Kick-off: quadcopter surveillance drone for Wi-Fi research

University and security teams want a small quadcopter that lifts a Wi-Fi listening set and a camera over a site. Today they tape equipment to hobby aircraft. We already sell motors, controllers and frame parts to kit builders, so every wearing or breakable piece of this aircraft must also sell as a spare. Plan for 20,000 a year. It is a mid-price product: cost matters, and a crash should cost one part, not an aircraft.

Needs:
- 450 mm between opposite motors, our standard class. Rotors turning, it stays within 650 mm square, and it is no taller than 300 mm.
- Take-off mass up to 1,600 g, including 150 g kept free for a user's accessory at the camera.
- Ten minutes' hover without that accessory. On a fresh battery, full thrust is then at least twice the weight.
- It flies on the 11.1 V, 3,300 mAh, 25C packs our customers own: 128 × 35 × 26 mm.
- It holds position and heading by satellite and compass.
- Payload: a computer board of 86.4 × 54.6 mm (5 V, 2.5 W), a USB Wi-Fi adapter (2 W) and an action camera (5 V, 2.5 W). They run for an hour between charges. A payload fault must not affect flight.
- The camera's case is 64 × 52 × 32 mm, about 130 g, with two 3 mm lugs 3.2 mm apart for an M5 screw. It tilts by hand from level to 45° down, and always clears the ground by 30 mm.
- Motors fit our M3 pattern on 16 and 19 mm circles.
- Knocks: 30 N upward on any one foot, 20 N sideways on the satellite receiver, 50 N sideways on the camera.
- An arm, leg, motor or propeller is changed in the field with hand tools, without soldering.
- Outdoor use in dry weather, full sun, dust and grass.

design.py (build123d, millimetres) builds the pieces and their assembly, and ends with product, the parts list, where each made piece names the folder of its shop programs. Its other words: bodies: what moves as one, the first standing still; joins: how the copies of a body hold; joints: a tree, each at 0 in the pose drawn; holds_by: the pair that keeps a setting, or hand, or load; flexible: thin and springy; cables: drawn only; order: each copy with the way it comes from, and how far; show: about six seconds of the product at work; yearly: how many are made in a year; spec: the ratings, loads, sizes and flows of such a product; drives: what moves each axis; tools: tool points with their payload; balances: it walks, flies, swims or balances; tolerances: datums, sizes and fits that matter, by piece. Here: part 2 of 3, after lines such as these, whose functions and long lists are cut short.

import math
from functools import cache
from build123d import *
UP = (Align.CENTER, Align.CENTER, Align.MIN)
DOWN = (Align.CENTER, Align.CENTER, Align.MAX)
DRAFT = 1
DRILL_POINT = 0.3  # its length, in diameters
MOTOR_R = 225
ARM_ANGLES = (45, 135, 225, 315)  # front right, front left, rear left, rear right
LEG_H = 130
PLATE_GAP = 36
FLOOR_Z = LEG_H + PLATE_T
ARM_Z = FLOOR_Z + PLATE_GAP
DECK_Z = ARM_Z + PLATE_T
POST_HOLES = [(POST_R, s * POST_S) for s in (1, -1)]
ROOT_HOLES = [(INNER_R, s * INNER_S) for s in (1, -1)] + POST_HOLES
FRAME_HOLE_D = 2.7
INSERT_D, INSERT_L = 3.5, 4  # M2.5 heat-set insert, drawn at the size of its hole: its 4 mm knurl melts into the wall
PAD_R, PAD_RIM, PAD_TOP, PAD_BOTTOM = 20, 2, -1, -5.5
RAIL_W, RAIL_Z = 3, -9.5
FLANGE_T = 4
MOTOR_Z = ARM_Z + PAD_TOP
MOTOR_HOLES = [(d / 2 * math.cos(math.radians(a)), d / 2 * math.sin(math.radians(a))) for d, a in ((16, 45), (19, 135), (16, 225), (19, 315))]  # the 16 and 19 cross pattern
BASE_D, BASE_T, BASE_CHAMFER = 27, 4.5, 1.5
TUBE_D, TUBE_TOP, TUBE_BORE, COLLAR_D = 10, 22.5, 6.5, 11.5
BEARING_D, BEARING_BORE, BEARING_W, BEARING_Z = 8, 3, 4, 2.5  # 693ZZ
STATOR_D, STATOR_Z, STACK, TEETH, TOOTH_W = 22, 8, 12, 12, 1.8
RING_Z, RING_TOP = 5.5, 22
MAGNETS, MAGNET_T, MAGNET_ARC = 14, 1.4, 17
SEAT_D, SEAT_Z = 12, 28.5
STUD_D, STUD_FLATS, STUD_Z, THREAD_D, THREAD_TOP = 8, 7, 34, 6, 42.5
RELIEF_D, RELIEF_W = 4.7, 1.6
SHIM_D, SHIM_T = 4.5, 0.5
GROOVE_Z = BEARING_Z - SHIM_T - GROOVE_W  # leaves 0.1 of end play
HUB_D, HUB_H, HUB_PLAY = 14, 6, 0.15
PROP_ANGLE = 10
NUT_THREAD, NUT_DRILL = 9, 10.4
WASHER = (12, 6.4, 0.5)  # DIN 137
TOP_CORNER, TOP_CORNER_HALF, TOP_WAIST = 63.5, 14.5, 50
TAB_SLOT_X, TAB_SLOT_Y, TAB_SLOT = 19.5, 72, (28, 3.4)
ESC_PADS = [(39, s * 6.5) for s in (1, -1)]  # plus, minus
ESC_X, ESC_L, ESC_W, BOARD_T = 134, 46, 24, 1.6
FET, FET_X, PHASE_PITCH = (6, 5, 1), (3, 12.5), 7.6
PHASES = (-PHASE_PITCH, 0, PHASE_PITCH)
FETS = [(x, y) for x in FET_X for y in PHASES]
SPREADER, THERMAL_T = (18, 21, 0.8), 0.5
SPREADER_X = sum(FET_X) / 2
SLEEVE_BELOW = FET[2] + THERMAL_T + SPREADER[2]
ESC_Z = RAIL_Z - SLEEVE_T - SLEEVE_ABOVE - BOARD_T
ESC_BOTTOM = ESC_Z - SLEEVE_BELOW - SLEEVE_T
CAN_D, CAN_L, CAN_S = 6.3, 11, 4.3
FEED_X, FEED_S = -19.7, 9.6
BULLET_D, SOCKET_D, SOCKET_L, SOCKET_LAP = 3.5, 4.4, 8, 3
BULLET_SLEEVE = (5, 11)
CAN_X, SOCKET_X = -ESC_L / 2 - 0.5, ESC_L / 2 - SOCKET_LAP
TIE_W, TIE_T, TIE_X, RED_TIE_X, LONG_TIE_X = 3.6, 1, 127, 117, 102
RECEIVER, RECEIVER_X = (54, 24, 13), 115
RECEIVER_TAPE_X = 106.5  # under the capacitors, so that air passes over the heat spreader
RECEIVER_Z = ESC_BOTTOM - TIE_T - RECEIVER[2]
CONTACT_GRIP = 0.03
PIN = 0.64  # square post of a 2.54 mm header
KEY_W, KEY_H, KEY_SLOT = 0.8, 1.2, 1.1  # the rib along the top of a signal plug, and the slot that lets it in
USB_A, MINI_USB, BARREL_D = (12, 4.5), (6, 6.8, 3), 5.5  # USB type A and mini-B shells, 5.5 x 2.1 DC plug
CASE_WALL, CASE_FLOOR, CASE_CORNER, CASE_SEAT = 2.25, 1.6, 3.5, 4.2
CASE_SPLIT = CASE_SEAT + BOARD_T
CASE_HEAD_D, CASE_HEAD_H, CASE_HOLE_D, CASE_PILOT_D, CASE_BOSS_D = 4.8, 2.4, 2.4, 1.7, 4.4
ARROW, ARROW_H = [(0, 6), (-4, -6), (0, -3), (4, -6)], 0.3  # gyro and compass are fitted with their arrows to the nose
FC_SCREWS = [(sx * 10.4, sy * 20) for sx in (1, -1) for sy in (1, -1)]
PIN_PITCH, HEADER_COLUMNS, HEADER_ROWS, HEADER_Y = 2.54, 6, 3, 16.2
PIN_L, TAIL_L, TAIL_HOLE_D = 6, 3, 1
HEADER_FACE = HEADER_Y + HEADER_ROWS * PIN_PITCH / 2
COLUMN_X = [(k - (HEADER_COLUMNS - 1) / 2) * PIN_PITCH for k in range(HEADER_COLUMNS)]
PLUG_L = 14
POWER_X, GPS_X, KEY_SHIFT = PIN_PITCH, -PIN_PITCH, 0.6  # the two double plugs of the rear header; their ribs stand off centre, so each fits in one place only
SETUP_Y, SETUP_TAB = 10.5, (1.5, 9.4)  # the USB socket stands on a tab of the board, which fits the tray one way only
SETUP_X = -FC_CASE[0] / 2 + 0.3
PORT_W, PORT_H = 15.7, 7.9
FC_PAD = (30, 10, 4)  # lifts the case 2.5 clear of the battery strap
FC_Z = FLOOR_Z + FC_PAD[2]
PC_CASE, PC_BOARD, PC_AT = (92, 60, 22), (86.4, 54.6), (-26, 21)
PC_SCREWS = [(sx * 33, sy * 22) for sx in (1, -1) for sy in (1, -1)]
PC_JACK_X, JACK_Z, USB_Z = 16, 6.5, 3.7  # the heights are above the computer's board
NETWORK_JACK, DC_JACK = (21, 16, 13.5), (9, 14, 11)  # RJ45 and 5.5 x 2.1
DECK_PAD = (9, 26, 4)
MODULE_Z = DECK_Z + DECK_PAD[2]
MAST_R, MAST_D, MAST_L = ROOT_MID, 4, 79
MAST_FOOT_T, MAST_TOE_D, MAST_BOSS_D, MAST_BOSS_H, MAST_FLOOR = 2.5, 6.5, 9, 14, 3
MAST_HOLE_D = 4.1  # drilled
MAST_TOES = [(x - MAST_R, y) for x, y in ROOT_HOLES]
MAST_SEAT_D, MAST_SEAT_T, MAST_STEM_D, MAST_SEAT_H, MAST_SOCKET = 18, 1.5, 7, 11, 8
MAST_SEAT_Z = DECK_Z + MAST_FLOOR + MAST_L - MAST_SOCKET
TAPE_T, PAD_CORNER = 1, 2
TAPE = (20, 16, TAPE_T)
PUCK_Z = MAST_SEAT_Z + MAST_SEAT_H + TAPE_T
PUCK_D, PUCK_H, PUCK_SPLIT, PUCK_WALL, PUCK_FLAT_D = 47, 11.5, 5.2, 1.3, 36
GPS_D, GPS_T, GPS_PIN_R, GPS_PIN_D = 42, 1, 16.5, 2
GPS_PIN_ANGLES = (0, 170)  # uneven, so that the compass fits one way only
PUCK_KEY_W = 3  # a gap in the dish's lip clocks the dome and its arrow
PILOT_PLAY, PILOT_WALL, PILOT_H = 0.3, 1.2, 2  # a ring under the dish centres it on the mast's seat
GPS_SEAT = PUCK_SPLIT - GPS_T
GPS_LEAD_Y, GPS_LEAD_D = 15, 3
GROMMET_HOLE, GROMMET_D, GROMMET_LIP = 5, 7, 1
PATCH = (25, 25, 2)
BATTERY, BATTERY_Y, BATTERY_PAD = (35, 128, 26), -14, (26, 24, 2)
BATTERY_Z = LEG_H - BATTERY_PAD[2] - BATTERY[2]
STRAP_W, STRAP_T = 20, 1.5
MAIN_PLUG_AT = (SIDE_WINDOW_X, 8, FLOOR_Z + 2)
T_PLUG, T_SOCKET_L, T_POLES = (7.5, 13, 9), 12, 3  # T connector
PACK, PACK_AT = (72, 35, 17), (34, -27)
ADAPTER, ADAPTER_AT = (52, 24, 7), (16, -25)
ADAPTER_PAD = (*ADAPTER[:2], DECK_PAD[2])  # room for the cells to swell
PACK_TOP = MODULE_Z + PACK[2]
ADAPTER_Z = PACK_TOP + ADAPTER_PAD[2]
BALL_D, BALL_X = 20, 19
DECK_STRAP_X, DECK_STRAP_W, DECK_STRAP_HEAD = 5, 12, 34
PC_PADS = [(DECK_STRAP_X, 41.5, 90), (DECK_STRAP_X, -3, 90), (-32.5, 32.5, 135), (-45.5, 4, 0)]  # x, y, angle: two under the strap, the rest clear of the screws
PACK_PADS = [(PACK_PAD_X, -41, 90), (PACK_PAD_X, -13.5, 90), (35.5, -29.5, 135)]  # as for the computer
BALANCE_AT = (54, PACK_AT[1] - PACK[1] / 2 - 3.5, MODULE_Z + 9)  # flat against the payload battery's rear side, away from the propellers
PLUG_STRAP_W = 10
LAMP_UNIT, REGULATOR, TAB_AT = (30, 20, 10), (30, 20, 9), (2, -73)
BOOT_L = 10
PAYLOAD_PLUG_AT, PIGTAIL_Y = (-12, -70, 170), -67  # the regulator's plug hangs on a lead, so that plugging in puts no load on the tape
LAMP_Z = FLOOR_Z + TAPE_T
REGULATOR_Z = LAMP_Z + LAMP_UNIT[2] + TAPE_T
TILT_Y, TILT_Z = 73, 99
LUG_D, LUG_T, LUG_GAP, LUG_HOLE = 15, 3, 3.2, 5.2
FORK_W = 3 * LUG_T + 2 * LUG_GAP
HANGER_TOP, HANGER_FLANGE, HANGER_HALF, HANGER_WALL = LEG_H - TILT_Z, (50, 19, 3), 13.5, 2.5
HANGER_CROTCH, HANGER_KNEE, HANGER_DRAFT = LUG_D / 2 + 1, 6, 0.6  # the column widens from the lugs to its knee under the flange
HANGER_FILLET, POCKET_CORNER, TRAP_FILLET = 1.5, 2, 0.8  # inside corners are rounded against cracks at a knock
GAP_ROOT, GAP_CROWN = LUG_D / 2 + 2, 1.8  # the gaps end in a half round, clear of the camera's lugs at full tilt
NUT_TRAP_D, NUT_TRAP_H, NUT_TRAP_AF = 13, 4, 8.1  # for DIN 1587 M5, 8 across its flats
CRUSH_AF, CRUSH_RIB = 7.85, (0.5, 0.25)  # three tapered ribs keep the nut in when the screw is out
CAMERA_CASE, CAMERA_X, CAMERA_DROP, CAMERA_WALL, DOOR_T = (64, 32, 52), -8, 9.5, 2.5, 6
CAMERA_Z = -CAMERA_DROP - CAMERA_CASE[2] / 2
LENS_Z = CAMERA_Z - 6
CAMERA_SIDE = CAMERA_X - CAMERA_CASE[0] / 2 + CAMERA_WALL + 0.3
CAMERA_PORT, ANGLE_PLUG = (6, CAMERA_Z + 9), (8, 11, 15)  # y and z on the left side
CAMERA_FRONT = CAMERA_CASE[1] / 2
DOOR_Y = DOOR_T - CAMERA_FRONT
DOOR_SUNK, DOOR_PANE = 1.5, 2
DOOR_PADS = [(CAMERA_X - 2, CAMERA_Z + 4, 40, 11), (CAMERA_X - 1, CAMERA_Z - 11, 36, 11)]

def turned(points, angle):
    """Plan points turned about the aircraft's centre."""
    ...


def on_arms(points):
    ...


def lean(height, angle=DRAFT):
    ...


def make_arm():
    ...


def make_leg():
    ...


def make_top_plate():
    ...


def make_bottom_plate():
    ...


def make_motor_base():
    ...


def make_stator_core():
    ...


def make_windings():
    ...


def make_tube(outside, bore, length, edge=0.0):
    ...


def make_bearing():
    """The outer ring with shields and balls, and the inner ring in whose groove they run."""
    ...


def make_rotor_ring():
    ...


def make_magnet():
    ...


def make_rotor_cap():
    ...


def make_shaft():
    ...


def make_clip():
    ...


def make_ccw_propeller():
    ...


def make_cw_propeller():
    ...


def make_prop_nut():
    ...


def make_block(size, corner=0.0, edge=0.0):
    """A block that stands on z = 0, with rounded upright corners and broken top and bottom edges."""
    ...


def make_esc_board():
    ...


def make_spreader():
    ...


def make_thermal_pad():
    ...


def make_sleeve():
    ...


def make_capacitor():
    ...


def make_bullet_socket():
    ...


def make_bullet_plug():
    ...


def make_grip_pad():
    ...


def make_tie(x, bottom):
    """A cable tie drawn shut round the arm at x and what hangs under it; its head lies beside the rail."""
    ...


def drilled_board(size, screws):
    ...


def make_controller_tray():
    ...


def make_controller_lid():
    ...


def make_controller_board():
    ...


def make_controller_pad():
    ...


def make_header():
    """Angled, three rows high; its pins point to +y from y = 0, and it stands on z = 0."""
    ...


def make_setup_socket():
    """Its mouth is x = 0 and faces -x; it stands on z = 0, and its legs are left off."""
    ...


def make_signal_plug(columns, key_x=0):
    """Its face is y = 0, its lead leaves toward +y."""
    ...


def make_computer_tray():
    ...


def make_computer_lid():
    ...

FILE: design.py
def make_computer():
    """z = 0 is the underside of its board."""
    length, width = PC_BOARD
    bare = drilled_board(PC_BOARD, PC_SCREWS)
    with BuildPart() as computer:
        add(bare)
        for x, y, size in ((0, 2, (15, 15, 1.2)), (18, 4, (9, 13, 1)), (-14, -8, (7, 7, 1)), (length / 2 - 6, 0, (14, 14.5, 7.2)),
                           (-length / 2 + 9.5, 0, NETWORK_JACK), (PC_JACK_X, -width / 2 + 6, DC_JACK), (-8, width / 2 - 3.5, (38, 5, 8.5))):
            with Locations((x, y, BOARD_T)):  # processor, memory, network chip, USB, network and 5 V sockets, pin strip
                Box(*size, align=UP)
        with Locations((length / 2 + 1, 0, BOARD_T + USB_Z)):
            Box(19, USB_A[0], USB_A[1] - CONTACT_GRIP, mode=Mode.SUBTRACT)
        with Locations((PC_JACK_X, -width / 2 - 1, BOARD_T + JACK_Z)):
            Cylinder((BARREL_D - CONTACT_GRIP) / 2, 18, rotation=(90, 0, 0), mode=Mode.SUBTRACT)
    return computer.part


def make_usb_plug(tongue, grip):
    """Its shoulder is x = 0, its lead leaves toward +x; sizes are length, width, height."""
    with BuildPart() as plug:
        Box(*grip, align=(Align.MIN, Align.CENTER, Align.CENTER))
        fillet(plug.edges().filter_by(Axis.X), 1.5)
        Box(*tongue, align=(Align.MAX, Align.CENTER, Align.CENTER))
    return plug.part


def make_barrel_plug():
    with BuildPart() as plug:
        Cylinder(4, 9, align=UP)
        chamfer(plug.edges().group_by(Axis.Z)[-1], 1.2)
        Cylinder(BARREL_D / 2, 9.5, align=DOWN)
    return plug.part


def make_deck_pad():
    return make_block(DECK_PAD, PAD_CORNER)


# ---------------------------------------------------------------- GPS

GPS_PINS = [turned([(GPS_PIN_R, 0)], angle)[0] for angle in GPS_PIN_ANGLES]


@cache
def make_mast_base():
    with BuildPart() as base:
        with BuildSketch() as foot:
            Circle(MAST_BOSS_D / 2 + 2)
            for x, y in MAST_TOES:
                SlotCenterPoint((x / 2, y / 2), (x, y), MAST_TOE_D)
            with Locations(*MAST_TOES):
                Circle(FRAME_HOLE_D / 2, mode=Mode.SUBTRACT)
        extrude(amount=MAST_FOOT_T)
        with Locations((0, 0, MAST_FOOT_T)):
            Cone(MAST_BOSS_D / 2 + 0.5, MAST_BOSS_D / 2 - 1, MAST_BOSS_H - MAST_FOOT_T, align=UP)
        with Locations((0, 0, MAST_FLOOR)):
            Cylinder(MAST_HOLE_D / 2, MAST_BOSS_H - MAST_FLOOR, align=UP, mode=Mode.SUBTRACT)
            Cone(0, MAST_HOLE_D / 2, DRILL_POINT * MAST_HOLE_D, align=DOWN, mode=Mode.SUBTRACT)
    return base.part


def make_mast():
    with BuildPart() as rod:
        Cylinder(MAST_D / 2, MAST_L, align=UP)
        chamfer(rod.edges().filter_by(GeomType.CIRCLE), 0.3)
    return rod.part


@cache
def make_mast_seat():
    under = MAST_SEAT_H - MAST_SEAT_T
    with BuildPart() as seat:
        with BuildSketch(Plane.XZ):
            Polygon((0, 0), (MAST_STEM_D / 2 - 0.5, 0), (MAST_STEM_D / 2, 0.5), (MAST_STEM_D / 2, under - 1.5), (MAST_STEM_D / 2 + 1.5, under),
                    (MAST_SEAT_D / 2, under), (MAST_SEAT_D / 2, MAST_SEAT_H), (0, MAST_SEAT_H), align=None)
        revolve(axis=Axis.Z)
        Cylinder(MAST_HOLE_D / 2, MAST_SOCKET, align=UP, mode=Mode.SUBTRACT)
        Cone(MAST_D / 2 + 0.35, MAST_D / 2 - 0.15, 0.5, align=UP, mode=Mode.SUBTRACT)
    return seat.part


def make_puck_pad():
    with BuildPart() as pad:
        Cylinder(MAST_SEAT_D / 2, TAPE_T, align=UP)
    return pad.part


@cache
def make_gps_dish():
    r, flat = PUCK_D / 2, PUCK_FLAT_D / 2
    with BuildPart() as dish:
        with BuildSketch(Plane.XZ):
            with BuildLine():
                Line((0, 0), (flat, 0))
                RadiusArc((flat, 0), (r, PUCK_SPLIT), -6)
                Polyline((r, PUCK_SPLIT), (GPS_D / 2 + 1.3, PUCK_SPLIT), (GPS_D / 2 + 1.3, PUCK_SPLIT + 0.8), (GPS_D / 2 + 0.3, PUCK_SPLIT + 0.8), (GPS_D / 2 + 0.3, GPS_SEAT),
                         (GPS_D / 2 - 0.7, GPS_SEAT), (flat + 0.5, PUCK_WALL), (0, PUCK_WALL), (0, 0))
            make_face()
        revolve(axis=Axis.Z)
        with Locations(*[(x, y, PUCK_WALL) for x, y in GPS_PINS]):
            Cylinder(GPS_PIN_D / 2 + 0.5, GPS_SEAT - PUCK_WALL, align=UP)
            Cylinder(GPS_PIN_D / 2 - 0.1, PUCK_SPLIT + 0.5 - PUCK_WALL, align=UP)
        with Locations((0, GPS_LEAD_Y)):
            Cylinder(GROMMET_HOLE / 2, PUCK_WALL, align=UP, mode=Mode.SUBTRACT)
        with BuildSketch():
            Circle((MAST_SEAT_D + PILOT_PLAY) / 2 + PILOT_WALL)
            Circle((MAST_SEAT_D + PILOT_PLAY) / 2, mode=Mode.SUBTRACT)
        extrude(amount=-PILOT_H)
        with Locations((0, GPS_D / 2 + 0.8, PUCK_SPLIT)):
            Box(PUCK_KEY_W, 2, 1, align=UP, mode=Mode.SUBTRACT)
    return dish.part


def make_grommet():
    with BuildPart() as grommet:
        Cylinder(GROMMET_HOLE / 2, PUCK_WALL, align=UP)
        with Locations((0, 0, -GROMMET_LIP), (0, 0, PUCK_WALL)):
            Cylinder(GROMMET_D / 2, GROMMET_LIP, align=UP)
        fillet(grommet.edges().group_by(Axis.Z)[0] + grommet.edges().group_by(Axis.Z)[-1], 0.6)
        Hole(GPS_LEAD_D / 2)
    return grommet.part


@cache
def make_gps_dome():
    r, rebate, high = PUCK_D / 2, GPS_D / 2 + 1.4, PUCK_H - PUCK_SPLIT
    with BuildPart() as dome:
        with BuildSketch(Plane.XZ):
            with BuildLine():
                crown = TangentArc((0, high), (r - 3.5, high - 2.2), tangent=(1, 0))
                TangentArc(crown @ 1, (r, 0), tangent=crown % 1)
                Polyline((r, 0), (rebate, 0), (rebate, 0.9), (GPS_D / 2 + 0.1, 0.9), (GPS_D / 2 + 0.1, 0), (GPS_D / 2 - 0.9, 0), (GPS_D / 2 - 1.2, high - 2.2 - PUCK_WALL))
                TangentArc((0, high - PUCK_WALL), (GPS_D / 2 - 1.2, high - 2.2 - PUCK_WALL), tangent=(1, 0))
                Line((0, high - PUCK_WALL), (0, high))
            make_face()
        revolve(axis=Axis.Z)
        with Locations((0, GPS_D / 2 + 0.8)):
            Box(PUCK_KEY_W - 0.2, 1.6, 1, align=UP)
        with BuildSketch(Plane.XY.offset(high + ARROW_H)):
            Polygon(*ARROW, align=None)
        extrude(amount=-ARROW_H - PUCK_WALL / 2)
    return dome.part


@cache
def make_gps_board():
    with BuildPart() as board:
        with BuildSketch():
            Circle(GPS_D / 2)
            with Locations(*GPS_PINS):
                Circle(GPS_PIN_D / 2, mode=Mode.SUBTRACT)
        extrude(amount=GPS_T)
    return board.part


# ---------------------------------------------------------------- batteries, radios and regulators

def make_battery():
    with BuildPart() as battery:
        Box(*BATTERY, align=UP)
        fillet(battery.edges(), 3)
    return battery.part


def make_battery_pad():
    return make_block(BATTERY_PAD, PAD_CORNER)


def make_battery_strap():
    with BuildSketch() as bundle:
        with Locations((0, BATTERY_Z)):
            Rectangle(2 * TAB_SLOT_X - TAB_SLOT[1], FLOOR_Z - BATTERY_Z, align=(Align.CENTER, Align.MIN))
        fillet(bundle.vertices().group_by(Axis.Y)[0], 3)
    with BuildPart() as strap:
        with BuildSketch(Plane.XZ):
            add(bundle.sketch)
            offset(amount=STRAP_T)
            add(bundle.sketch, mode=Mode.SUBTRACT)
            with Locations((0, BATTERY_Z - STRAP_T)):  # the lap of hook on loop
                Rectangle(BATTERY[0] - 8, STRAP_T, align=(Align.CENTER, Align.MAX))
        extrude(amount=STRAP_W / 2, both=True)
    return strap.part


def t_blades(thick=1.0):
    with BuildSketch() as blades:
        with Locations((0, T_POLES)):
            Rectangle(4, thick)
        with Locations((0, -T_POLES)):
            Rectangle(thick, 4)
    return blades.sketch


def make_t_plug():
    """The half with the blades; they point to -z from z = 0."""
    blades = t_blades()
    with BuildPart() as plug:
        Box(*T_PLUG, align=UP)
        fillet(plug.edges().filter_by(Axis.Z), 1)
        with BuildSketch():
            add(blades)
        extrude(amount=-7)
    return plug.part


def make_t_socket():
    blades = t_blades(1 - CONTACT_GRIP)
    with BuildPart() as socket:
        Box(*T_PLUG[:2], T_SOCKET_L, align=DOWN)
        fillet(socket.edges().filter_by(Axis.Z), 1)
        with BuildSketch():
            add(blades)
        extrude(amount=-7.5, mode=Mode.SUBTRACT)
    return socket.part


def make_payload_battery():
    with BuildPart() as pack:
        Box(*PACK, align=UP)
        chamfer(pack.edges().filter_by(Axis.Y).group_by(Axis.X)[-1], 4)
        fillet(pack.edges().filter_by(Plane.XZ), 2)
    return pack.part


def make_balance_plug():
    with BuildPart() as plug:
        Box(8, 10, 7)
        with Locations((0, 3, 3.9), (0, -3, 3.9)):  # keys
            Box(7, 1, 0.8)
    return plug.part


def make_plug_strap():
    """Round the payload battery and the balance plug on its rear side."""
    rear, front = (PACK_AT[1] + s * PACK[1] / 2 for s in (-1, 1))
    keys = BALANCE_AT[1] - 4.3
    with BuildSketch() as bundle:
        Polygon((rear, MODULE_Z), (front, MODULE_Z), (front, PACK_TOP), (rear, PACK_TOP), (keys, BALANCE_AT[2] + 5), (keys, BALANCE_AT[2] - 5), align=None)
    with BuildPart() as strap:
        with BuildSketch(Plane.YZ):
            add(bundle.sketch)
            offset(amount=STRAP_T)
            add(bundle.sketch, mode=Mode.SUBTRACT)
        extrude(amount=PLUG_STRAP_W / 2, both=True)
    return strap.part


def make_adapter_pad():
    return make_block(ADAPTER_PAD, PAD_CORNER)


def make_adapter():
    body = make_block(ADAPTER, 3, 1.5)
    with BuildPart() as adapter:
        add(body)
        with Locations((ADAPTER[0] / 2, 0, ADAPTER[2] / 2)):
            Box(2 * MINI_USB[0], MINI_USB[1], MINI_USB[2] - CONTACT_GRIP, mode=Mode.SUBTRACT)
        with Locations((BALL_X, 0, ADAPTER[2])):  # RP-SMA jack, 1/4-36
            Cylinder(6.35 / 2, 5, align=UP)
    return adapter.part


def make_antenna():
    with BuildPart() as antenna:
        with Locations((0, 0, BALL_D / 2 - 1)):
            Sphere(BALL_D / 2)
        split(bisect_by=Plane.XY)
        Cylinder(6.35 / 2, 5.5, align=UP, mode=Mode.SUBTRACT)
    return antenna.part


def make_deck_strap():
    """Round the top plate and all that lies on it; its wide head lies on the rear edge of the stack."""
    plate = TOP_WAIST + 0.5
    pc_front, pc_top = PC_AT[1] + PC_CASE[1] / 2, MODULE_Z + PC_CASE[2]
    pack_rear, top = PACK_AT[1] - PACK[1] / 2, ADAPTER_Z + ADAPTER[2]
    with BuildSketch() as bundle:
        Polygon((-plate, ARM_Z), (plate, ARM_Z), (pc_front, MODULE_Z + CASE_SPLIT), (pc_front, pc_top), (ADAPTER_AT[1] + ADAPTER[1] / 2, top),
                (ADAPTER_AT[1] - ADAPTER[1] / 2, top), (pack_rear, PACK_TOP), (-plate, DECK_Z), align=None)
    narrow, wide = DECK_STRAP_W / 2, DECK_STRAP_HEAD / 2
    with BuildPart() as strap:
        with BuildSketch(Plane.YZ):
            add(bundle.sketch)
            offset(amount=STRAP_T)
            add(bundle.sketch, mode=Mode.SUBTRACT)
        extrude(amount=wide, both=True)
        with BuildSketch(Plane.XZ.offset(-60)):
            for s in (1, -1):
                Polygon(*[(s * x, z) for x, z in ((narrow, ARM_Z - 5), (wide + 1, ARM_Z - 5), (wide + 1, top - 2), (narrow + 5, ADAPTER_Z - 4), (narrow, ADAPTER_Z - 8))][::s], align=None)
        extrude(amount=120, mode=Mode.SUBTRACT)
        with BuildSketch(Plane.XY.offset(ARM_Z)):
            for s in (1, -1):
                Polygon(*[(s * x, y) for x, y in ((wide + 1, -22), (wide + 1, 60), (narrow, 60), (narrow, -8))][::s], align=None)
        extrude(amount=50, mode=Mode.SUBTRACT)
    return strap.part


def make_receiver():
    body = make_block(RECEIVER, 2, 1)
    with BuildPart() as receiver:
        add(body)
        with BuildSketch(Plane.YZ.offset(-RECEIVER[0] / 2)):  # its serial port: three pins in a keyed pocket
            with Locations((0, RECEIVER[2] / 2)):
                Rectangle(PIN_PITCH + 0.2, PORT_H)
                Rectangle(KEY_W + 0.3, PORT_H / 2 + KEY_H, align=(Align.CENTER, Align.MIN))
                with GridLocations(0, PIN_PITCH, 1, HEADER_ROWS):
                    Rectangle(PIN, PIN, mode=Mode.SUBTRACT)
        extrude(amount=PIN_L, mode=Mode.SUBTRACT)
    return receiver.part


def make_tape():
    return make_block(TAPE, PAD_CORNER)


def make_lamp_unit():
    body = make_block(LAMP_UNIT, 2, 0.8)
    with BuildPart() as unit:
        add(body)
        with Locations((7, -LAMP_UNIT[1] / 2, LAMP_UNIT[2] / 2)):  # the lamp looks back at the pilot
            Sphere(3)
    return unit.part


def make_regulator():
    body = make_block(REGULATOR, 2)
    with BuildPart() as regulator:
        add(body)
        with Locations((0, 0, REGULATOR[2])):  # cooling fins
            with GridLocations(0, 3, 1, 5):
                Box(REGULATOR[0] - 6, 1.4, 1.5, align=DOWN, mode=Mode.SUBTRACT)
    return regulator.part


def make_tab_tie():
    """Through the rear tab's slots and over both regulators."""
    slot, top = TAB_SLOT_X - TAB_SLOT[1] / 2, REGULATOR_Z + REGULATOR[2]
    left, right = (TAB_AT[0] + s * REGULATOR[0] / 2 for s in (-1, 1))
    with BuildSketch() as bundle:
        Polygon((-slot, LEG_H), (slot, LEG_H), (slot, FLOOR_Z), (right, top), (left, top), (-slot, FLOOR_Z), align=None)
    with BuildPart() as tie:
        with BuildSketch(Plane.XZ):
            add(bundle.sketch)
            offset(amount=TIE_T)
            add(bundle.sketch, mode=Mode.SUBTRACT)
        extrude(amount=TIE_W / 2, both=True)
        with Locations((slot, 0, REGULATOR_Z)):
            Box(4, 5.6, 5.6, align=(Align.MIN, Align.CENTER, Align.CENTER))
    return tie.part


def make_boot():
    """The strain relief of the regulator's camera lead."""
    with BuildPart() as boot:
        Cone(4, 3, BOOT_L, align=UP)
    return boot.part


# ---------------------------------------------------------------- camera

def hanger_bore():
    """What the side core takes out of the lugs: the screw's hole and the trap for its nut."""
    with BuildPart() as bore:
        with BuildSketch(Plane.YZ):
            Circle(LUG_HOLE / 2)
        extrude(amount=FORK_W / 2, both=True)
        with BuildSketch(Plane.YZ.offset(FORK_W / 2)):
            RegularPolygon(NUT_TRAP_AF / 2, 6, major_radius=False)
        extrude(amount=NUT_TRAP_H, taper=-DRAFT)
        with Locations(Plane.YZ.offset(FORK_W / 2)):
            with PolarLocations(CRUSH_AF / 2 + CRUSH_RIB[0], 3, 90):
                Cone(*CRUSH_RIB, NUT_TRAP_H, align=UP, mode=Mode.SUBTRACT)
    return bore.part


def hanger_column(inset, bottom, top):
    """The column's outline from the front, or that of the pocket in it."""
    knee = HANGER_TOP - HANGER_FLANGE[2] - HANGER_KNEE
    half = FORK_W / 2 + (HANGER_HALF - FORK_W / 2) * (bottom - HANGER_CROTCH) / (knee - HANGER_CROTCH)
    side = [(half - inset, bottom), (HANGER_HALF - inset, knee), (HANGER_HALF - inset, top)]
    return side + [(-x, z) for x, z in reversed(side)]


def hanger_pocket():
    with BuildPart() as pocket:
        with BuildSketch(Plane.XZ.offset(HANGER_WALL / 2)) as outline:
            Polygon(*hanger_column(HANGER_WALL, GAP_ROOT + GAP_CROWN, HANGER_TOP - HANGER_FLANGE[2] - 0.5), align=None)
            fillet(outline.vertices(), POCKET_CORNER)
        extrude(amount=HANGER_FLANGE[1] / 2, taper=-DRAFT)
        fillet(pocket.edges().group_by(Axis.Y)[-1], HANGER_FILLET)
    return pocket.part


@cache
def make_hanger():
    bore, pocket, under = hanger_bore(), hanger_pocket(), HANGER_TOP - HANGER_FLANGE[2]
    width, depth, thick = HANGER_FLANGE
    with BuildPart() as hanger:
        with BuildSketch(Plane.XY.offset(HANGER_TOP)) as flange:
            Polygon((-width / 2, 0), (1 - width / 2, -depth / 2), (width / 2 - 1, -depth / 2), (width / 2, 0), align=None)
            fillet(flange.vertices().group_by(Axis.Y)[0], 4)
            with GridLocations(2 * TAB_SLOT_X, 0, 2, 1):
                Circle(1.65, mode=Mode.SUBTRACT)
        extrude(amount=-thick)
        with BuildSketch(Plane.YZ):  # the underside carries the draft
            Polygon((-depth, HANGER_TOP), (-depth, under + lean(depth, HANGER_DRAFT)), (0, under), (0, HANGER_TOP), align=None)
        extrude(amount=width, both=True, mode=Mode.INTERSECT)
        with BuildSketch(Plane.XZ):
            Polygon(*hanger_column(0, HANGER_CROTCH, under + 0.5), align=None)
        extrude(amount=LUG_D / 2, taper=HANGER_DRAFT)
        fillet([e for e in hanger.edges() if abs(e.center().Z - under) < 0.2 and abs(e.center().X) <= HANGER_HALF and 1 < -e.center().Y < LUG_D / 2 + 0.1], HANGER_FILLET)
        add(pocket, mode=Mode.SUBTRACT)
        mirror(about=Plane.XZ)
        with BuildSketch(Plane.YZ):  # lugs
            Circle(LUG_D / 2)
            Rectangle(LUG_D, HANGER_CROTCH + 0.5, align=(Align.CENTER, Align.MIN))
        extrude(amount=FORK_W / 2, both=True)
        with BuildSketch(Plane.XZ):
            with GridLocations(LUG_T + LUG_GAP, 0, 2, 1):
                SlotOverall(2 * GAP_ROOT, LUG_GAP, rotation=90)
        extrude(amount=LUG_D, both=True, mode=Mode.SUBTRACT)
        with BuildSketch(Plane.YZ.offset(FORK_W / 2)):
            Circle(NUT_TRAP_D / 2)
        extrude(amount=NUT_TRAP_H)
        fillet([e for e in hanger.edges().filter_by(GeomType.CIRCLE) if abs(e.radius - NUT_TRAP_D / 2) < 0.01 and e.arc_center.X < FORK_W / 2 + 0.1], TRAP_FILLET)
        add(bore, mode=Mode.SUBTRACT)
    return hanger.part


def camera_outline(inset, corner=7):
    with BuildSketch() as outline:
        with Locations((CAMERA_X, CAMERA_Z)):
            RectangleRounded(CAMERA_CASE[0] - 2 * inset, CAMERA_CASE[2] - 2 * inset, max(corner - inset, 1.5))
    return outline.sketch


def across(y):
    """The plane square to the lens axis at y; its normal points to the rear."""
    return Plane.XZ.offset(-y)


def make_camera_case():
    outside, inside = camera_outline(0), camera_outline(CAMERA_WALL)
    with BuildPart() as case:
        with BuildSketch(across(CAMERA_FRONT)):
            add(outside)
        extrude(amount=CAMERA_FRONT - DOOR_Y)
        fillet(case.edges().group_by(Axis.Y)[-1], 3)
        with BuildSketch(across(CAMERA_FRONT)):  # lens port
            with Locations((0, LENS_Z)):
                RectangleRounded(30, 30, 6)
        extrude(amount=-6)
        with BuildSketch(across(CAMERA_FRONT - CAMERA_WALL)):
            add(inside)
        extrude(amount=CAMERA_CASE[1], mode=Mode.SUBTRACT)
        with BuildSketch(across(CAMERA_FRONT + 4.5)):
            with Locations((0, LENS_Z)):
                Circle(12)
        extrude(amount=10, mode=Mode.SUBTRACT)
        with BuildSketch(across(CAMERA_FRONT)):  # mode button
            with Locations((CAMERA_X - 19, CAMERA_Z + 10)):
                Circle(5)
        extrude(amount=-3)
        for s in (1, -1):
            with BuildSketch(Plane.YZ.offset(s * (LUG_T + LUG_GAP) / 2)):
                Circle(LUG_D / 2)
                Rectangle(LUG_D, CAMERA_DROP + 1, align=(Align.CENTER, Align.MAX))
                Circle(LUG_HOLE / 2, mode=Mode.SUBTRACT)
            extrude(amount=LUG_T / 2, both=True)
        with Locations((CAMERA_SIDE, *CAMERA_PORT)):  # open port
            Box(2 * CAMERA_WALL + 2, ANGLE_PLUG[1] + 1, ANGLE_PLUG[2] + 1, mode=Mode.SUBTRACT)
    return case.part


def make_camera_door():
    outside, inside, panel = camera_outline(0), camera_outline(CAMERA_WALL), camera_outline(5)
    with BuildPart() as door:
        with BuildSketch(across(DOOR_Y)):
            add(outside)
        extrude(amount=DOOR_T)
        fillet(door.edges().group_by(Axis.Y)[0], 2)
        with BuildSketch(across(DOOR_Y)):
            add(inside)
        extrude(amount=DOOR_T - DOOR_SUNK - DOOR_PANE, mode=Mode.SUBTRACT)
        with BuildSketch(across(-CAMERA_FRONT)):
            add(panel)
        extrude(amount=-DOOR_SUNK, mode=Mode.SUBTRACT)
    return door.part


def make_door_strip(x, z, width, height):
    with BuildPart() as strip:
        with BuildSketch(across(DOOR_SUNK - CAMERA_FRONT)):
            with Locations((x, z)):
                RectangleRounded(width, height, 1)
        extrude(amount=0.5)
    return strip.part


def make_camera_latch():
    bottom = CAMERA_Z - CAMERA_CASE[2] / 2
    with BuildPart() as latch:
        with Locations((CAMERA_X, -3, bottom)):
            Box(44, 22, 2, align=DOWN)
        fillet(latch.edges().filter_by(Axis.Z), 3)
    return latch.part


def make_camera():
    body = camera_outline(CAMERA_WALL + 0.3)
    front = CAMERA_FRONT - CAMERA_WALL
    with BuildPart() as camera:
        with BuildSketch(across(front)):
            add(body)
        extrude(amount=front + CAMERA_FRONT - DOOR_SUNK - DOOR_PANE)
        with BuildSketch(across(front)):
            with Locations((0, LENS_Z)):
                Circle(11)
        extrude(amount=-6)
        chamfer(camera.edges().group_by(Axis.Y)[-1], 2)
        with Locations((CAMERA_SIDE, *CAMERA_PORT)):
            Box(2 * MINI_USB[0], MINI_USB[1], MINI_USB[2] - CONTACT_GRIP, mode=Mode.SUBTRACT)
    return camera.part


def make_thumb_screw():
    with BuildPart() as screw:
        Cylinder(2.5, 20, align=DOWN)
        Cylinder(5, 12, align=UP)
        with BuildSketch(Plane.XY.offset(12)) as knob:
            Circle(8)
            with PolarLocations(10, 3):
                Circle(4.5, mode=Mode.SUBTRACT)
            fillet(knob.vertices(), 1)
        extrude(amount=12)
    return screw.part


# ---------------------------------------------------------------- standard fasteners

def make_button_screw(d, length):
    """ISO 7380."""
    head, high, key = {2.5: (4.7, 1.4, 1.5), 3: (5.7, 1.65, 2)}[d]
    with BuildPart() as screw:
        with BuildSketch(Plane.XZ):
            with BuildLine():
                Polyline((key * 0.65, high), (0, high), (0, -length), (d / 2 - 0.3, -length), (d / 2, 0.3 - length), (d / 2, 0), (head / 2, 0), (head / 2, 0.2))
                RadiusArc((head / 2, 0.2), (key * 0.65, high), -head * 0.55)
            make_face()
        revolve(axis=Axis.Z)
        with BuildSketch(Plane.XY.offset(high)):
            RegularPolygon(key / 2, 6, major_radius=False)
        extrude(amount=-high * 0.6, mode=Mode.SUBTRACT)
    return screw.part


def make_insert():
    with BuildPart() as insert:
        Cylinder(INSERT_D / 2, INSERT_L, align=DOWN)
        Cylinder(1.25, INSERT_L, align=DOWN, mode=Mode.SUBTRACT)
    return insert.part


def make_case_screw():
    with BuildPart() as screw:
        Cylinder(2.1, 1.8, align=UP)
        fillet(screw.edges().group_by(Axis.Z)[-1], 0.8)
        Cylinder(1.1, 7.8, align=DOWN)
        with Locations((0, 0, -7.8)):
            Cone(0.2, 1.1, 1.7, align=DOWN)
        with Locations((0, 0, 1.8)):
            Box(2.2, 0.5, 1, align=DOWN, mode=Mode.SUBTRACT)
            Box(0.5, 2.2, 1, align=DOWN, mode=Mode.SUBTRACT)
    return screw.part


def make_lock_nut():
    with BuildPart() as nut:
        with BuildSketch():
            RegularPolygon(2.75, 6, major_radius=False)
        extrude(amount=2.4)
        Cylinder(2.6, 4, align=UP)
        Cylinder(1.5, 4, align=UP, mode=Mode.SUBTRACT)
    return nut.part


def make_dome_nut():
    with BuildPart() as nut:
        with BuildSketch():
            RegularPolygon(4, 6, major_radius=False)
        extrude(amount=4)
        Cylinder(3.8, 10, align=UP)
        fillet(nut.edges().group_by(Axis.Z)[-1], 3.6)
        Cylinder(2.5, 6, align=UP, mode=Mode.SUBTRACT)
    return nut.part


# ---------------------------------------------------------------- places

ARMS = [Rot(0, 0, angle) * Pos(0, 0, ARM_Z) for angle in ARM_ANGLES]
MOTORS = [arm * Pos(MOTOR_R, 0, PAD_TOP) for arm in ARMS]
ROTOR_AXES = on_arms([(MOTOR_R, 0)])
ROTORS = [Pos(x, y, MOTOR_Z) * Rot(0, 0, PROP_ANGLE) for x, y in ROTOR_AXES]
ESCS = [arm * Pos(ESC_X, 0, ESC_Z) for arm in ARMS]
REAR_LEFT = ARMS[2]
OVER = Rot(180, 0, 0)
BEARING_ZS = (BEARING_Z, TUBE_TOP - BEARING_W)
CONTROLLER = Pos(0, 0, FC_Z)
PORTS = [CONTROLLER * Rot(0, 0, angle) * Pos(0, HEADER_FACE, CASE_SPLIT) for angle in (0, 180)]  # front, rear
PLUG_Z = HEADER_ROWS * PIN_PITCH / 2
RC_COLUMN = 1
SIGNAL_PLUGS = [(0, 5), (0, 0), (1, 5), (1, 0), (0, RC_COLUMN)]  # header and column: four speed controllers and the receiver
RECEIVER_PORT = (RECEIVER_X - RECEIVER[0] / 2 + PIN_L, 0, RECEIVER_Z + RECEIVER[2] / 2)
COMPUTER = Pos(*PC_AT, MODULE_Z)
MAST = Rot(0, 0, ARM_ANGLES[2]) * Pos(MAST_R, 0, DECK_Z)
MAST_X, MAST_Y = turned([(MAST_R, 0)], ARM_ANGLES[2])[0]
PUCK = Pos(MAST_X, MAST_Y, PUCK_Z)
T_CONNECTORS = [Pos(*MAIN_PLUG_AT), Pos(*PAYLOAD_PLUG_AT) * Rot(0, -90, 0)]  # each battery carries the shrouded socket
TILT = Pos(0, TILT_Y, TILT_Z)
TOP_SCREWS = [p for k, angle in enumerate(ARM_ANGLES) if k != 2 for p in turned(ROOT_HOLES, angle)]
REGULATOR_MID = REGULATOR_Z + REGULATOR[2] / 2
ADAPTER_END = (ADAPTER_AT[0] + ADAPTER[0] / 2, ADAPTER_AT[1], ADAPTER_Z + ADAPTER[2] / 2)
USB_AT = (PC_AT[0] + PC_CASE[0] / 2 + 0.5, PC_AT[1], MODULE_Z + CASE_SPLIT + USB_Z)
JACK_AT = (PC_AT[0] + PC_JACK_X, PC_AT[1] - PC_CASE[1] / 2 + 1, MODULE_Z + CASE_SPLIT + JACK_Z)

if __name__ == "__main__":
    arm, leg, insert = make_arm(), make_leg(), make_insert()
    top_screw, mast_screw, leg_screw = (make_button_screw(2.5, length) for length in (6, 8, 10))
    motor_screw, hanger_screw, case_screw, lock_nut = make_button_screw(3, 8), make_button_screw(3, 10), make_case_screw(), make_lock_nut()
    core, windings, magnet, clip, washer = make_stator_core(), make_windings(), make_magnet(), make_clip(), make_tube(*WASHER)
    (outer_ring, inner_ring), shim = make_bearing(), make_tube(SHIM_D, 3.05, SHIM_T)
    fet, spreader, thermal_pad, sleeve, capacitor = make_block(FET), make_spreader(), make_thermal_pad(), make_sleeve(), make_capacitor()
    bullet_socket, bullet_plug, grip_pad, tie = make_bullet_socket(), make_bullet_plug(), make_grip_pad(), make_tie(TIE_X, ESC_BOTTOM)
    header, signal_plug, controller_pad, deck_pad = make_header(), make_signal_plug(1), make_controller_pad(), make_deck_pad()
    tape, battery_pad, t_plug, t_socket, mini_plug = make_tape(), make_battery_pad(), make_t_plug(), make_t_socket(), make_usb_plug(MINI_USB, (13, 11, 8))

    assembly = Compound(children=[
        Pos(0, 0, LEG_H) * make_bottom_plate(),  # Bottom plate-1
        Pos(0, 0, ARM_Z) * make_top_plate(),  # Top plate-1
        *[place * arm for place in ARMS[:2]],  # Red arm
        *[place * arm for place in ARMS[2:]],  # White arm
        *[place * face * Pos(x, y, 0) * insert for place in ARMS for holes, face in ((ROOT_HOLES, Location()), (POST_HOLES, Pos(0, 0, -PLATE_GAP) * OVER)) for x, y in holes],  # Insert
        *[Rot(0, 0, angle) * leg for angle in ARM_ANGLES],  # Leg
        *[Pos(x, y, LEG_H - FLANGE_T) * OVER * leg_screw for x, y in on_arms(POST_HOLES)],  # Leg screw
        *[Pos(x, y, DECK_Z) * top_screw for x, y in TOP_SCREWS],  # Top screw

        *[place * make_motor_base() for place in MOTORS],  # Motor base
        *[place * Pos(x, y, PAD_BOTTOM - PAD_TOP) * OVER * motor_screw for place in MOTORS for x, y in MOTOR_HOLES],  # Motor screw
        *[place * Pos(0, 0, z) * outer_ring for place in MOTORS for z in BEARING_ZS],  # Bearing outer ring
        *[place * Pos(0, 0, z) * inner_ring for place in MOTORS for z in BEARING_ZS],  # Bearing inner ring
        *[place * Pos(0, 0, STATOR_Z) * core for place in MOTORS],  # Stator core
        *[place * Pos(0, 0, STATOR_Z) * windings for place in MOTORS],  # Stator windings
        *[place * make_rotor_cap() for place in ROTORS],  # Rotor cap
        *[place * Pos(0, 0, RING_Z) * make_rotor_ring() for place in ROTORS],  # Rotor ring
        *[place * Rot(0, 0, k * 360 / MAGNETS) * Pos(0, 0, STATOR_Z) * magnet for place in ROTORS for k in range(MAGNETS)],  # Magnet
        *[place * make_shaft() for place in ROTORS],  # Shaft
        *[place * Pos(0, 0, z) * shim for place in MOTORS for z in (BEARING_Z - SHIM_T, TUBE_TOP)],  # Shim
        *[place * Pos(0, 0, GROOVE_Z) * clip for place in MOTORS],  # Clip
        *[place * Pos(0, 0, SEAT_Z + HUB_H / 2) * make_ccw_propeller() for place in ROTORS[0::2]],  # CCW propeller
        *[place * Pos(0, 0, SEAT_Z + HUB_H / 2) * make_cw_propeller() for place in ROTORS[1::2]],  # CW propeller
        *[place * Pos(0, 0, SEAT_Z + HUB_H) * washer for place in ROTORS],  # Spring washer

        *[place * Pos(0, 0, SEAT_Z + HUB_H + WASHER[2]) * make_prop_nut() for place in ROTORS],  # Propeller nut

        *[place * make_esc_board() for place in ESCS],  # ESC board
        *[place * Pos(x, y, -FET[2]) * fet for place in ESCS for x, y in FETS[:3]],  # High transistor
        *[place * Pos(x, y, -FET[2]) * fet for place in ESCS for x, y in FETS[3:]],  # Low transistor
        *[place * Pos(SPREADER_X, 0, -FET[2] - THERMAL_T) * thermal_pad for place in ESCS],  # Thermal pad
        *[place * Pos(SPREADER_X, 0, -SLEEVE_BELOW) * spreader for place in ESCS],  # Heat spreader
        *[place * Pos(0, s * CAN_S, 0) * capacitor for place in ESCS for s in (1, -1)],  # Capacitor
        *[place * Pos(SOCKET_X, y, BOARD_T / 2) * bullet_socket for place in ESCS for y in PHASES],  # Bullet socket
        *[place * Pos(SOCKET_X + SOCKET_L, y, BOARD_T / 2) * bullet_plug for place in ESCS for y in PHASES],  # Bullet plug
        *[place * sleeve for place in ESCS],  # ESC sleeve
        *[place * Pos(TIE_X, 0, RAIL_Z) * grip_pad for place in ARMS],  # Grip pad
        *[place * tie for place in ARMS if place is not REAR_LEFT],  # Cable tie
        REAR_LEFT * make_tie(RED_TIE_X, ESC_BOTTOM),  # Red cable tie-1
        REAR_LEFT * make_tie(LONG_TIE_X, RECEIVER_Z),  # Long cable tie-1
        REAR_LEFT * Pos(RECEIVER_X, 0, RECEIVER_Z) * make_receiver(),  # Receiver-1

        *[Pos(0, s * (STRAP_W + FC_PAD[1] + 2) / 2, FLOOR_Z) * controller_pad for s in (1, -1)],  # Controller pad
        CONTROLLER * make_controller_tray(),  # Controller tray-1
        CONTROLLER * Pos(0, 0, CASE_SEAT) * make_controller_board(),  # Controller board-1
        CONTROLLER * make_controller_lid(),  # Controller lid-1
        *[place * header for place in PORTS],  # Header
        CONTROLLER * Pos(SETUP_X, SETUP_Y, CASE_SPLIT) * make_setup_socket(),  # USB socket-1
        *[PORTS[port] * Pos(COLUMN_X[k], 0, PLUG_Z) * signal_plug for port, k in SIGNAL_PLUGS],  # Signal plug
        REAR_LEFT * Pos(*RECEIVER_PORT) * Rot(0, 0, 90) * signal_plug,  # Signal plug-6
        PORTS[1] * Pos(-POWER_X, 0, PLUG_Z) * make_signal_plug(2, -KEY_SHIFT),  # Power plug-1
        PORTS[1] * Pos(-GPS_X, 0, PLUG_Z) * make_signal_plug(2, KEY_SHIFT),  # GPS plug-1
        *[place * Pos(x, y, CASE_HEAD_H) * OVER * case_screw for place, screws in ((CONTROLLER, FC_SCREWS), (COMPUTER, PC_SCREWS)) for x, y in screws],  # Case screw

        MAST * make_mast_base(),  # Mast base-1
        *[MAST * Pos(x, y, MAST_FOOT_T) * mast_screw for x, y in MAST_TOES],  # Mast screw
        MAST * Pos(0, 0, MAST_FLOOR) * make_mast(),  # Mast-1
        Pos(MAST_X, MAST_Y, MAST_SEAT_Z) * make_mast_seat(),  # Mast seat-1
        PUCK * Pos(0, 0, -TAPE_T) * make_puck_pad(),  # Puck pad-1
        PUCK * make_gps_dish(),  # GPS dish-1
        PUCK * Pos(0, GPS_LEAD_Y, 0) * make_grommet(),  # Grommet-1
        PUCK * Pos(0, 0, GPS_SEAT) * make_gps_board(),  # GPS board-1
        PUCK * Pos(0, 0, PUCK_SPLIT) * make_block(PATCH, 2),  # Patch antenna-1
        PUCK * Pos(0, 0, PUCK_SPLIT) * make_gps_dome(),  # GPS dome-1

        *[Pos(*TAB_AT, z - TAPE_T) * tape for z in (LAMP_Z, REGULATOR_Z)],  # Tape
        REAR_LEFT * Pos(RECEIVER_TAPE_X, 0, ESC_BOTTOM - TAPE_T) * Rot(0, 0, 90) * tape,  # Tape-3
        Pos(*TAB_AT, LAMP_Z) * make_lamp_unit(),  # Lamp unit-1
        Pos(*TAB_AT, REGULATOR_Z) * make_regulator(),  # Payload regulator-1
        Pos(0, TAB_AT[1], 0) * make_tab_tie(),  # Tab tie-1
        *[Pos(0, s * (STRAP_W + BATTERY_PAD[1] + 6) / 2, LEG_H - BATTERY_PAD[2]) * battery_pad for s in (1, -1)],  # Battery pad
        Pos(0, BATTERY_Y, BATTERY_Z) * make_battery(),  # Flight battery-1
        make_battery_strap(),  # Battery strap-1
        *[place * t_socket for place in T_CONNECTORS],  # T socket
        *[place * t_plug for place in T_CONNECTORS],  # T plug

        *[Pos(x, y, DECK_Z) * Rot(0, 0, angle) * deck_pad for x, y, angle in PC_PADS + PACK_PADS],  # Deck pad
        COMPUTER * make_computer_tray(),  # Computer tray-1
        COMPUTER * Pos(0, 0, CASE_SEAT) * make_computer(),  # Computer-1
        COMPUTER * make_computer_lid(),  # Computer lid-1
        Pos(*PACK_AT, MODULE_Z) * make_payload_battery(),  # Payload battery-1
        Pos(*BALANCE_AT) * Rot(90, 0, 0) * make_balance_plug(),  # Balance plug-1
        Pos(BALANCE_AT[0], 0, 0) * make_plug_strap(),  # Plug strap-1
        Pos(*ADAPTER_AT, PACK_TOP) * make_adapter_pad(),  # Adapter pad-1
        Pos(*ADAPTER_AT, ADAPTER_Z) * make_adapter(),  # WiFi adapter-1
        Pos(ADAPTER_AT[0] + BALL_X, ADAPTER_AT[1], ADAPTER_Z + ADAPTER[2]) * make_antenna(),  # WiFi antenna-1
        Pos(DECK_STRAP_X, 0, 0) * make_deck_strap(),  # Deck strap-1
        Pos(*ADAPTER_END) * mini_plug,  # Adapter plug-1
        Pos(TAB_AT[0], TAB_AT[1] - REGULATOR[1] / 2, REGULATOR_MID) * Rot(90, 0, 0) * make_boot(),  # Regulator boot-1
        Pos(*USB_AT) * make_usb_plug((11.5, *USB_A), (16, 15, 8)),  # USB plug-1
        Pos(*JACK_AT) * Rot(90, 0, 0) * make_barrel_plug(),  # Barrel plug-1

        TILT * make_hanger(),  # Camera hanger-1
        *[Pos(s * TAB_SLOT_X, TILT_Y, FLOOR_Z) * hanger_screw for s in (1, -1)],  # Hanger screw
        *[Pos(s * TAB_SLOT_X, TILT_Y, LEG_H - HANGER_FLANGE[2]) * OVER * lock_nut for s in (1, -1)],  # Hanger nut
        TILT * Pos(-FORK_W / 2, 0, 0) * Rot(0, -90, 0) * make_thumb_screw(),  # Thumb screw-1
        TILT * Pos(FORK_W / 2, 0, 0) * Rot(0, 90, 0) * Rot(0, 0, 90) * make_dome_nut(),  # Dome nut-1
        TILT * make_camera_case(),  # Camera case-1
        TILT * make_camera(),  # Camera-1
        TILT * make_camera_door(),  # Camera door-1
        TILT * make_door_strip(*DOOR_PADS[0]),  # Upper door strip-1
        TILT * make_door_strip(*DOOR_PADS[1]),  # Lower door strip-1
        TILT * make_camera_latch(),  # Camera latch-1
        TILT * Pos(CAMERA_SIDE, *CAMERA_PORT) * Rot(0, 0, 180) * make_usb_plug(MINI_USB, ANGLE_PLUG),  # Camera plug-1
    ])


# ---------------------------------------------------------------- product

UPWARD, DOWNWARD = [0, 0, 1], [0, 0, -1]
ARM_NAMES = ["Red arm-1", "Red arm-2", "White arm-1", "White arm-2"]
PROP_NAMES = ["CCW propeller-1", "CW propeller-1", "CCW propeller-2", "CW propeller-2"]
TIE_NAMES = ["Cable tie-1", "Cable tie-2", "Red cable tie-1", "Cable tie-3"]
ROTOR_NAMES = ["front right rotor", "front left rotor", "rear left rotor", "rear right rotor"]
CAMERA_PARTS = ["Camera case-1", "Camera-1", "Camera door-1", "Upper door strip-1", "Lower door strip-1", "Camera latch-1"]


def of(name, k, count=1):
    """The copies of a piece that belong to arm k."""
    return [f"{name}-{k * count + i + 1}" for i in range(count)]


def one(name, k):
    return f"{name}-{k + 1}"


def outward(k, sign=1):
    return [sign * v for v in turned([(1, 0)], ARM_ANGLES[k])[0]] + [0]


def put(copies, way, travel):
    return {"put": [copies] if isinstance(copies, str) else copies, "from": way, "travel": travel}


def wound(copy):
    return {"put": [copy], "in_place": "wound"}


def lead(d, finish, *parts):
    """A cable through (place, [(point, direction), ...]) parts; a third word names the body if it isn't the frame."""
    through = []
    for place, points, *body in parts:
        for point, way in points:
            at = (place * Pos(*point)).position
            through.append([(body or ["frame"])[0], [round(v, 2) for v in at], [round(v, 3) for v in ((place * Pos(*(Vector(point) + Vector(way)))).position - at).normalized()]])
    return {"d": d, "finish": finish, "through": through}


def bend(start, way, end):
    """A round bend that leaves start along way."""
    arc = Edge.make_tangent_arc(start, way, end)
    return [(tuple(arc @ t), tuple(arc % t)) for t in (0, 0.25, 0.5, 0.75, 1)]


def backward(points):
    return [(point, [-v for v in way]) for point, way in reversed(points)]


HERE = Location()
PLUG_END = FC_Z + CASE_SPLIT + PLUG_Z
PLUG_Y = HEADER_FACE + PLUG_L


def arm_cables(k):
    arm, feed_z, bullet_z = ARMS[k], ESC_Z + BOARD_T + 1.35, ESC_Z + BOARD_T / 2
    bullet_x, pad_x = ESC_X + SOCKET_X + SOCKET_L + BULLET_SLEEVE[1], ESC_X + FEED_X
    cables = []
    for (x, y), finish in zip(ESC_PADS, ("red silicone", "black silicone")):
        s = math.copysign(1, y)
        cables.append(lead(2.6, finish, (arm, [((pad_x, s * FEED_S, feed_z), (-1, 0, 0)), ((96, s * FEED_S, feed_z), (-1, 0, 0)), ((78, s * 6, -16), (-1, -0.2 * s, -0.55)),
                                               ((57, s * 4.8, -28), (-1, 0, -0.55)), ((x, y, 1.3 - PLATE_GAP), (-1, 0.1 * s, -0.1))])))
    for y, (wx, wy), end in zip(PHASES, ((188, -3.2), (191.5, 3), (187, 3.4)), (-2, 0, 2)):
        cables.append(lead(1.8, "black silicone", (arm, [((bullet_x, y, bullet_z), (1, 0, 0)), ((wx, wy, -3.5), (0, 0, 1)), *bend((wx, wy, -0.5), UPWARD, (wx + 7, 1.8 * end, 5.8)),
                                                         ((MOTOR_R - 14.5, end, 1.6), (1, 0, 0)), ((MOTOR_R - 8.2, end, PAD_TOP + STATOR_Z - 2.2), (0.6, 0, 0.8))])))
    sx, sy = (math.copysign(1, v) for v in ROTOR_AXES[k])
    cables.append(lead(1.3, "orange PVC", (arm, [((pad_x, 0, ESC_Z + BOARD_T + 0.7), (-1, 0, 0)), ((95, 0, ESC_Z + BOARD_T + 0.7), (-1, 0, 0)), ((66, 0, -19), (-1, 0, -0.2)), ((52, 0, -21), (-1, 0, -0.1))]),
                       (HERE, [((sx * 25, sy * 33, PLUG_END + 2), (-sx, sy * 0.4, 0)), ((sx * 13, sy * (PLUG_Y + 8), PLUG_END + 1), (-sx, 0, 0)), ((sx * COLUMN_X[-1], sy * PLUG_Y, PLUG_END), (0, -sy, 0))])))
    return cables


def arm_joins(k):
    outers, board = of("Bearing outer ring", k, 2), one("ESC board", k)
    fets = of("High transistor", k, 3) + of("Low transistor", k, 3)
    return [*[[insert, ARM_NAMES[k], "press"] for insert in of("Insert", k, 6)],
            *[[ring, one("Motor base", k), "press"] for ring in outers],
            [one("Stator core", k), one("Motor base", k), "glue"], [one("Rotor ring", k), one("Rotor cap", k), "glue"],
            *[[magnet, one("Rotor ring", k), "glue"] for magnet in of("Magnet", k, MAGNETS)],
            [one("Shaft", k), one("Rotor cap", k), "press"], [one("Clip", k), one("Shaft", k), "snap"],
            *[[part, board, "solder"] for part in fets + of("Capacitor", k, 2) + of("Bullet socket", k, 3)],
            [one("Thermal pad", k), fets[1], "glue"], [one("Heat spreader", k), one("Thermal pad", k), "glue"], [one("ESC sleeve", k), one("Heat spreader", k), "glue"],
            *[[plug, socket, "press"] for plug, socket in zip(of("Bullet plug", k, 3), of("Bullet socket", k, 3))],
            [one("Grip pad", k), ARM_NAMES[k], "glue"], [TIE_NAMES[k], ARM_NAMES[k], "tie"], [TIE_NAMES[k], one("ESC sleeve", k), "tie"]]


def arm_steps(k):
    outers, inners, shims, inserts = of("Bearing outer ring", k, 2), of("Bearing inner ring", k, 2), of("Shim", k, 2), of("Insert", k, 6)
    bell = [{"put": of("Rotor cap", k)}, put(of("Shaft", k), DOWNWARD, 20), put(of("Rotor ring", k), DOWNWARD, 35), put(of("Magnet", k, MAGNETS), DOWNWARD, 25)]
    motor = [{"put": of("Motor base", k)}, put([outers[0], inners[0]], DOWNWARD, 10), put([outers[1], inners[1]], UPWARD, 10),
             put(of("Stator core", k) + of("Stator windings", k), UPWARD, 25), put(shims[1], UPWARD, 5), {"group": f"bell {k + 1}", "steps": bell},
             put(f"@bell {k + 1}", UPWARD, 30), put(shims[0], DOWNWARD, 6), put(of("Clip", k), outward(k, -1), 20)]
    esc = [{"put": of("ESC board", k)}, put(of("High transistor", k, 3) + of("Low transistor", k, 3), DOWNWARD, 5), put(of("Capacitor", k, 2), UPWARD, 8),
           put(of("Bullet socket", k, 3), outward(k), 8), put(of("Thermal pad", k), DOWNWARD, 5), put(of("Heat spreader", k), DOWNWARD, 5), put(of("ESC sleeve", k), outward(k), 70)]
    arm = [{"put": [ARM_NAMES[k]]}, put(inserts[:4], UPWARD, 8), put(inserts[4:], DOWNWARD, 8), {"group": f"motor {k + 1}", "steps": motor}, put(f"@motor {k + 1}", UPWARD, 15),
           put(of("Motor screw", k, 4), DOWNWARD, 60), put(of("Grip pad", k), DOWNWARD, 10), {"group": f"esc {k + 1}", "steps": esc}, put(f"@esc {k + 1}", DOWNWARD, 20),
           wound(TIE_NAMES[k]), put(of("Bullet plug", k, 3), outward(k), 8)]
    if ARMS[k] is REAR_LEFT:
        arm += [put("Tape-3", DOWNWARD, 10), put("Receiver-1", DOWNWARD, 15), wound("Long cable tie-1"), put("Signal plug-6", outward(k, -1), 10)]
    return [{"group": f"arm {k + 1}", "steps": arm}, put(f"@arm {k + 1}", UPWARD, 45), put(of("Leg", k), DOWNWARD, 20), put(of("Leg screw", k, 2), DOWNWARD, 15)]


def made(folder, material, finish):
    return {"folder": folder, "material": material, "finish": finish}


def bought(name, material, finish, grams, **more):
    return {"bought": name, "material": material, "finish": finish, "grams": grams, **more}


def thread(male, d, pitch, start, end):
    return {"male": male, "d": d, "pitch": pitch, "from": list(start), "to": list(end)}


RED, BLACK, WHITE = "#a3162c", "#1b1c20 plastic", "#f1efe9 plastic"
STATOR_SET = "frameless brushless outrunner motor 2212, 920 KV, 15 A: wound stator with 14 magnets"
BEARING = "ball bearing 693ZZ, 3 x 8 x 4, radial clearance MC5"
CAMERA = "action camera 5 V 2.5 W in its case with an open side port"
REGULATOR_UNIT = "regulator module 5 V 3 A from 6 to 14 V, short-circuit proof, finned case, one input and two output leads"
COIL_R, COIL_Z = 11, DECK_Z + 10
MAIN_PLUG_TOP = MAIN_PLUG_AT[2] + T_PLUG[2]
CAMERA_LEAD_AT = (CAMERA_SIDE - ANGLE_PLUG[0] + 2.5, CAMERA_PORT[0], CAMERA_PORT[1] + ANGLE_PLUG[2] / 2)
PACK_END = PACK_AT[0] + PACK[0] / 2
PIGTAIL_X = PAYLOAD_PLUG_AT[0] - T_PLUG[2]
DECK_PAD_NAMES = of("Deck pad", 0, len(PC_PADS + PACK_PADS))

product = {
    "name": "450 mm research quadcopter",
    "yearly": 20000,
    "pieces": {
        "Bottom plate": made("bottom_plate", "FR4", BLACK),
        "Top plate": made("top_plate", "FR4", BLACK),
        "Red arm": made("arm", "PA6-GF30", RED + " plastic"),
        "White arm": made("arm", "PA6-GF30", WHITE),
        "Insert": {"bought": "INSERT M2.5x4"},
        "Leg": made("leg", "PA6", WHITE),
        "Leg screw": {"bought": "ISO7380 M2.5x10", "finish": "blackened steel"},
        "Top screw": {"bought": "ISO7380 M2.5x6", "finish": "blackened steel"},
        "Mast screw": {"bought": "ISO7380 M2.5x8"},
        "Motor base": {**made("motor_base", "aluminium 6061-T6", RED + " anodised aluminium"), "threads": [thread(False, 3, 0.5, (x, y, 0), (x, y, BASE_T)) for x, y in MOTOR_HOLES]},
        "Motor screw": {"bought": "ISO7380 M3x8", "finish": "blackened steel"},
        "Bearing outer ring": bought(BEARING, "bearing steel 100Cr6", "steel", 0.6),
        "Bearing inner ring": bought(BEARING, "bearing steel 100Cr6", "steel", 0.25),
        "Stator core": bought(STATOR_SET, "electrical steel M270-35A", "#3f5a48 paint", 15.3),
        "Stator windings": bought(STATOR_SET, "copper", "copper", 8),
        "Magnet": bought(STATOR_SET, "neodymium N45SH", "nickel", 0.45),
        "Rotor cap": {**made("rotor_cap", "aluminium 6061-T6", RED + " anodised aluminium"), "threads": [thread(True, THREAD_D, 1, (0, 0, STUD_Z + RELIEF_W), (0, 0, THREAD_TOP))]},
        "Rotor ring": made("rotor_ring", "mild steel S235", "black paint"),
        "Shaft": made("shaft", "stainless steel 420", "stainless steel"),
        "Shim": bought("shim ring 3 x 4.5 x 0.5", "brass C260", "brass", 0.04),
        "Clip": {"bought": "DIN6799 2.3", "flexible": True},
        "CCW propeller": made("ccw_propeller", "PA6-GF30", "#26282d plastic"),
        "CW propeller": made("cw_propeller", "PA6-GF30", "#26282d plastic"),
        "Spring washer": {"bought": "DIN137 M6"},
        "Propeller nut": {**made("prop_nut", "aluminium 6061-T6", "aluminium"), "threads": [thread(False, THREAD_D, 1, (0, 0, 0), (0, 0, NUT_THREAD))]},
        "ESC board": made("esc_board", "FR4", "green plastic"),
        "High transistor": bought("P-channel MOSFET Si7141DP, 20 V 60 A, 5 x 6", "epoxy", BLACK, 0.1),
        "Low transistor": bought("N-channel MOSFET Si7336ADP, 30 V 30 A, 5 x 6", "epoxy", BLACK, 0.1),
        "Thermal pad": bought("adhesive thermal pad 18 x 21 x 0.5", "thermal gap filler", "#9db4c8 plastic", 0.5),
        "Heat spreader": made("heat_spreader", "aluminium 5052-H32", "aluminium"),
        "Capacitor": bought("electrolytic capacitor 150 uF 25 V, low ESR, 6.3 x 11", "aluminium", BLACK, 0.6),
        "Bullet socket": bought("bullet socket 3.5 mm, 30 A", "brass", "gold", 0.5),
        "Bullet plug": bought("bullet plug 3.5 mm, 30 A, sleeved", "brass", BLACK, 0.6),
        "ESC sleeve": bought("adhesive-lined heat-shrink sleeve, 32 flat, 64 long", "polyolefin", WHITE, 1.6, flexible=True),
        "Grip pad": made("grip_pad", "foam", BLACK),
        "Cable tie": bought("cable tie 3.6 x 140, nylon, 180 N", "pa66", "#e8e6df plastic", 0.5, flexible=True),
        "Red cable tie": bought("cable tie 3.6 x 140, nylon, 180 N, red", "pa66", "#d0204a plastic", 0.5, flexible=True),
        "Long cable tie": bought("cable tie 3.6 x 200, nylon, 180 N", "pa66", "#e8e6df plastic", 0.7, flexible=True),
        "Tab tie": bought("cable tie 3.6 x 140, nylon, 180 N, black", "pa66", BLACK, 0.5, flexible=True),
        "Receiver": bought("2.4 GHz radio receiver, 8 channels, serial output (UART, not inverted), 5 V 0.2 W", "PC", "#e0820f plastic", 13),
        "Controller pad": made("controller_pad", "foam", "grey plastic"),
        "Controller tray": made("controller_tray", "ABS", "#b9bcc2 plastic"),
        "Controller board": made("controller_board", "FR4", "green plastic"),
        "Controller lid": made("controller_lid", "ABS", "#b9bcc2 plastic"),
        "Header": bought("pin header 3x6, 2.54 mm pitch, angled", "brass", BLACK, 1.8),
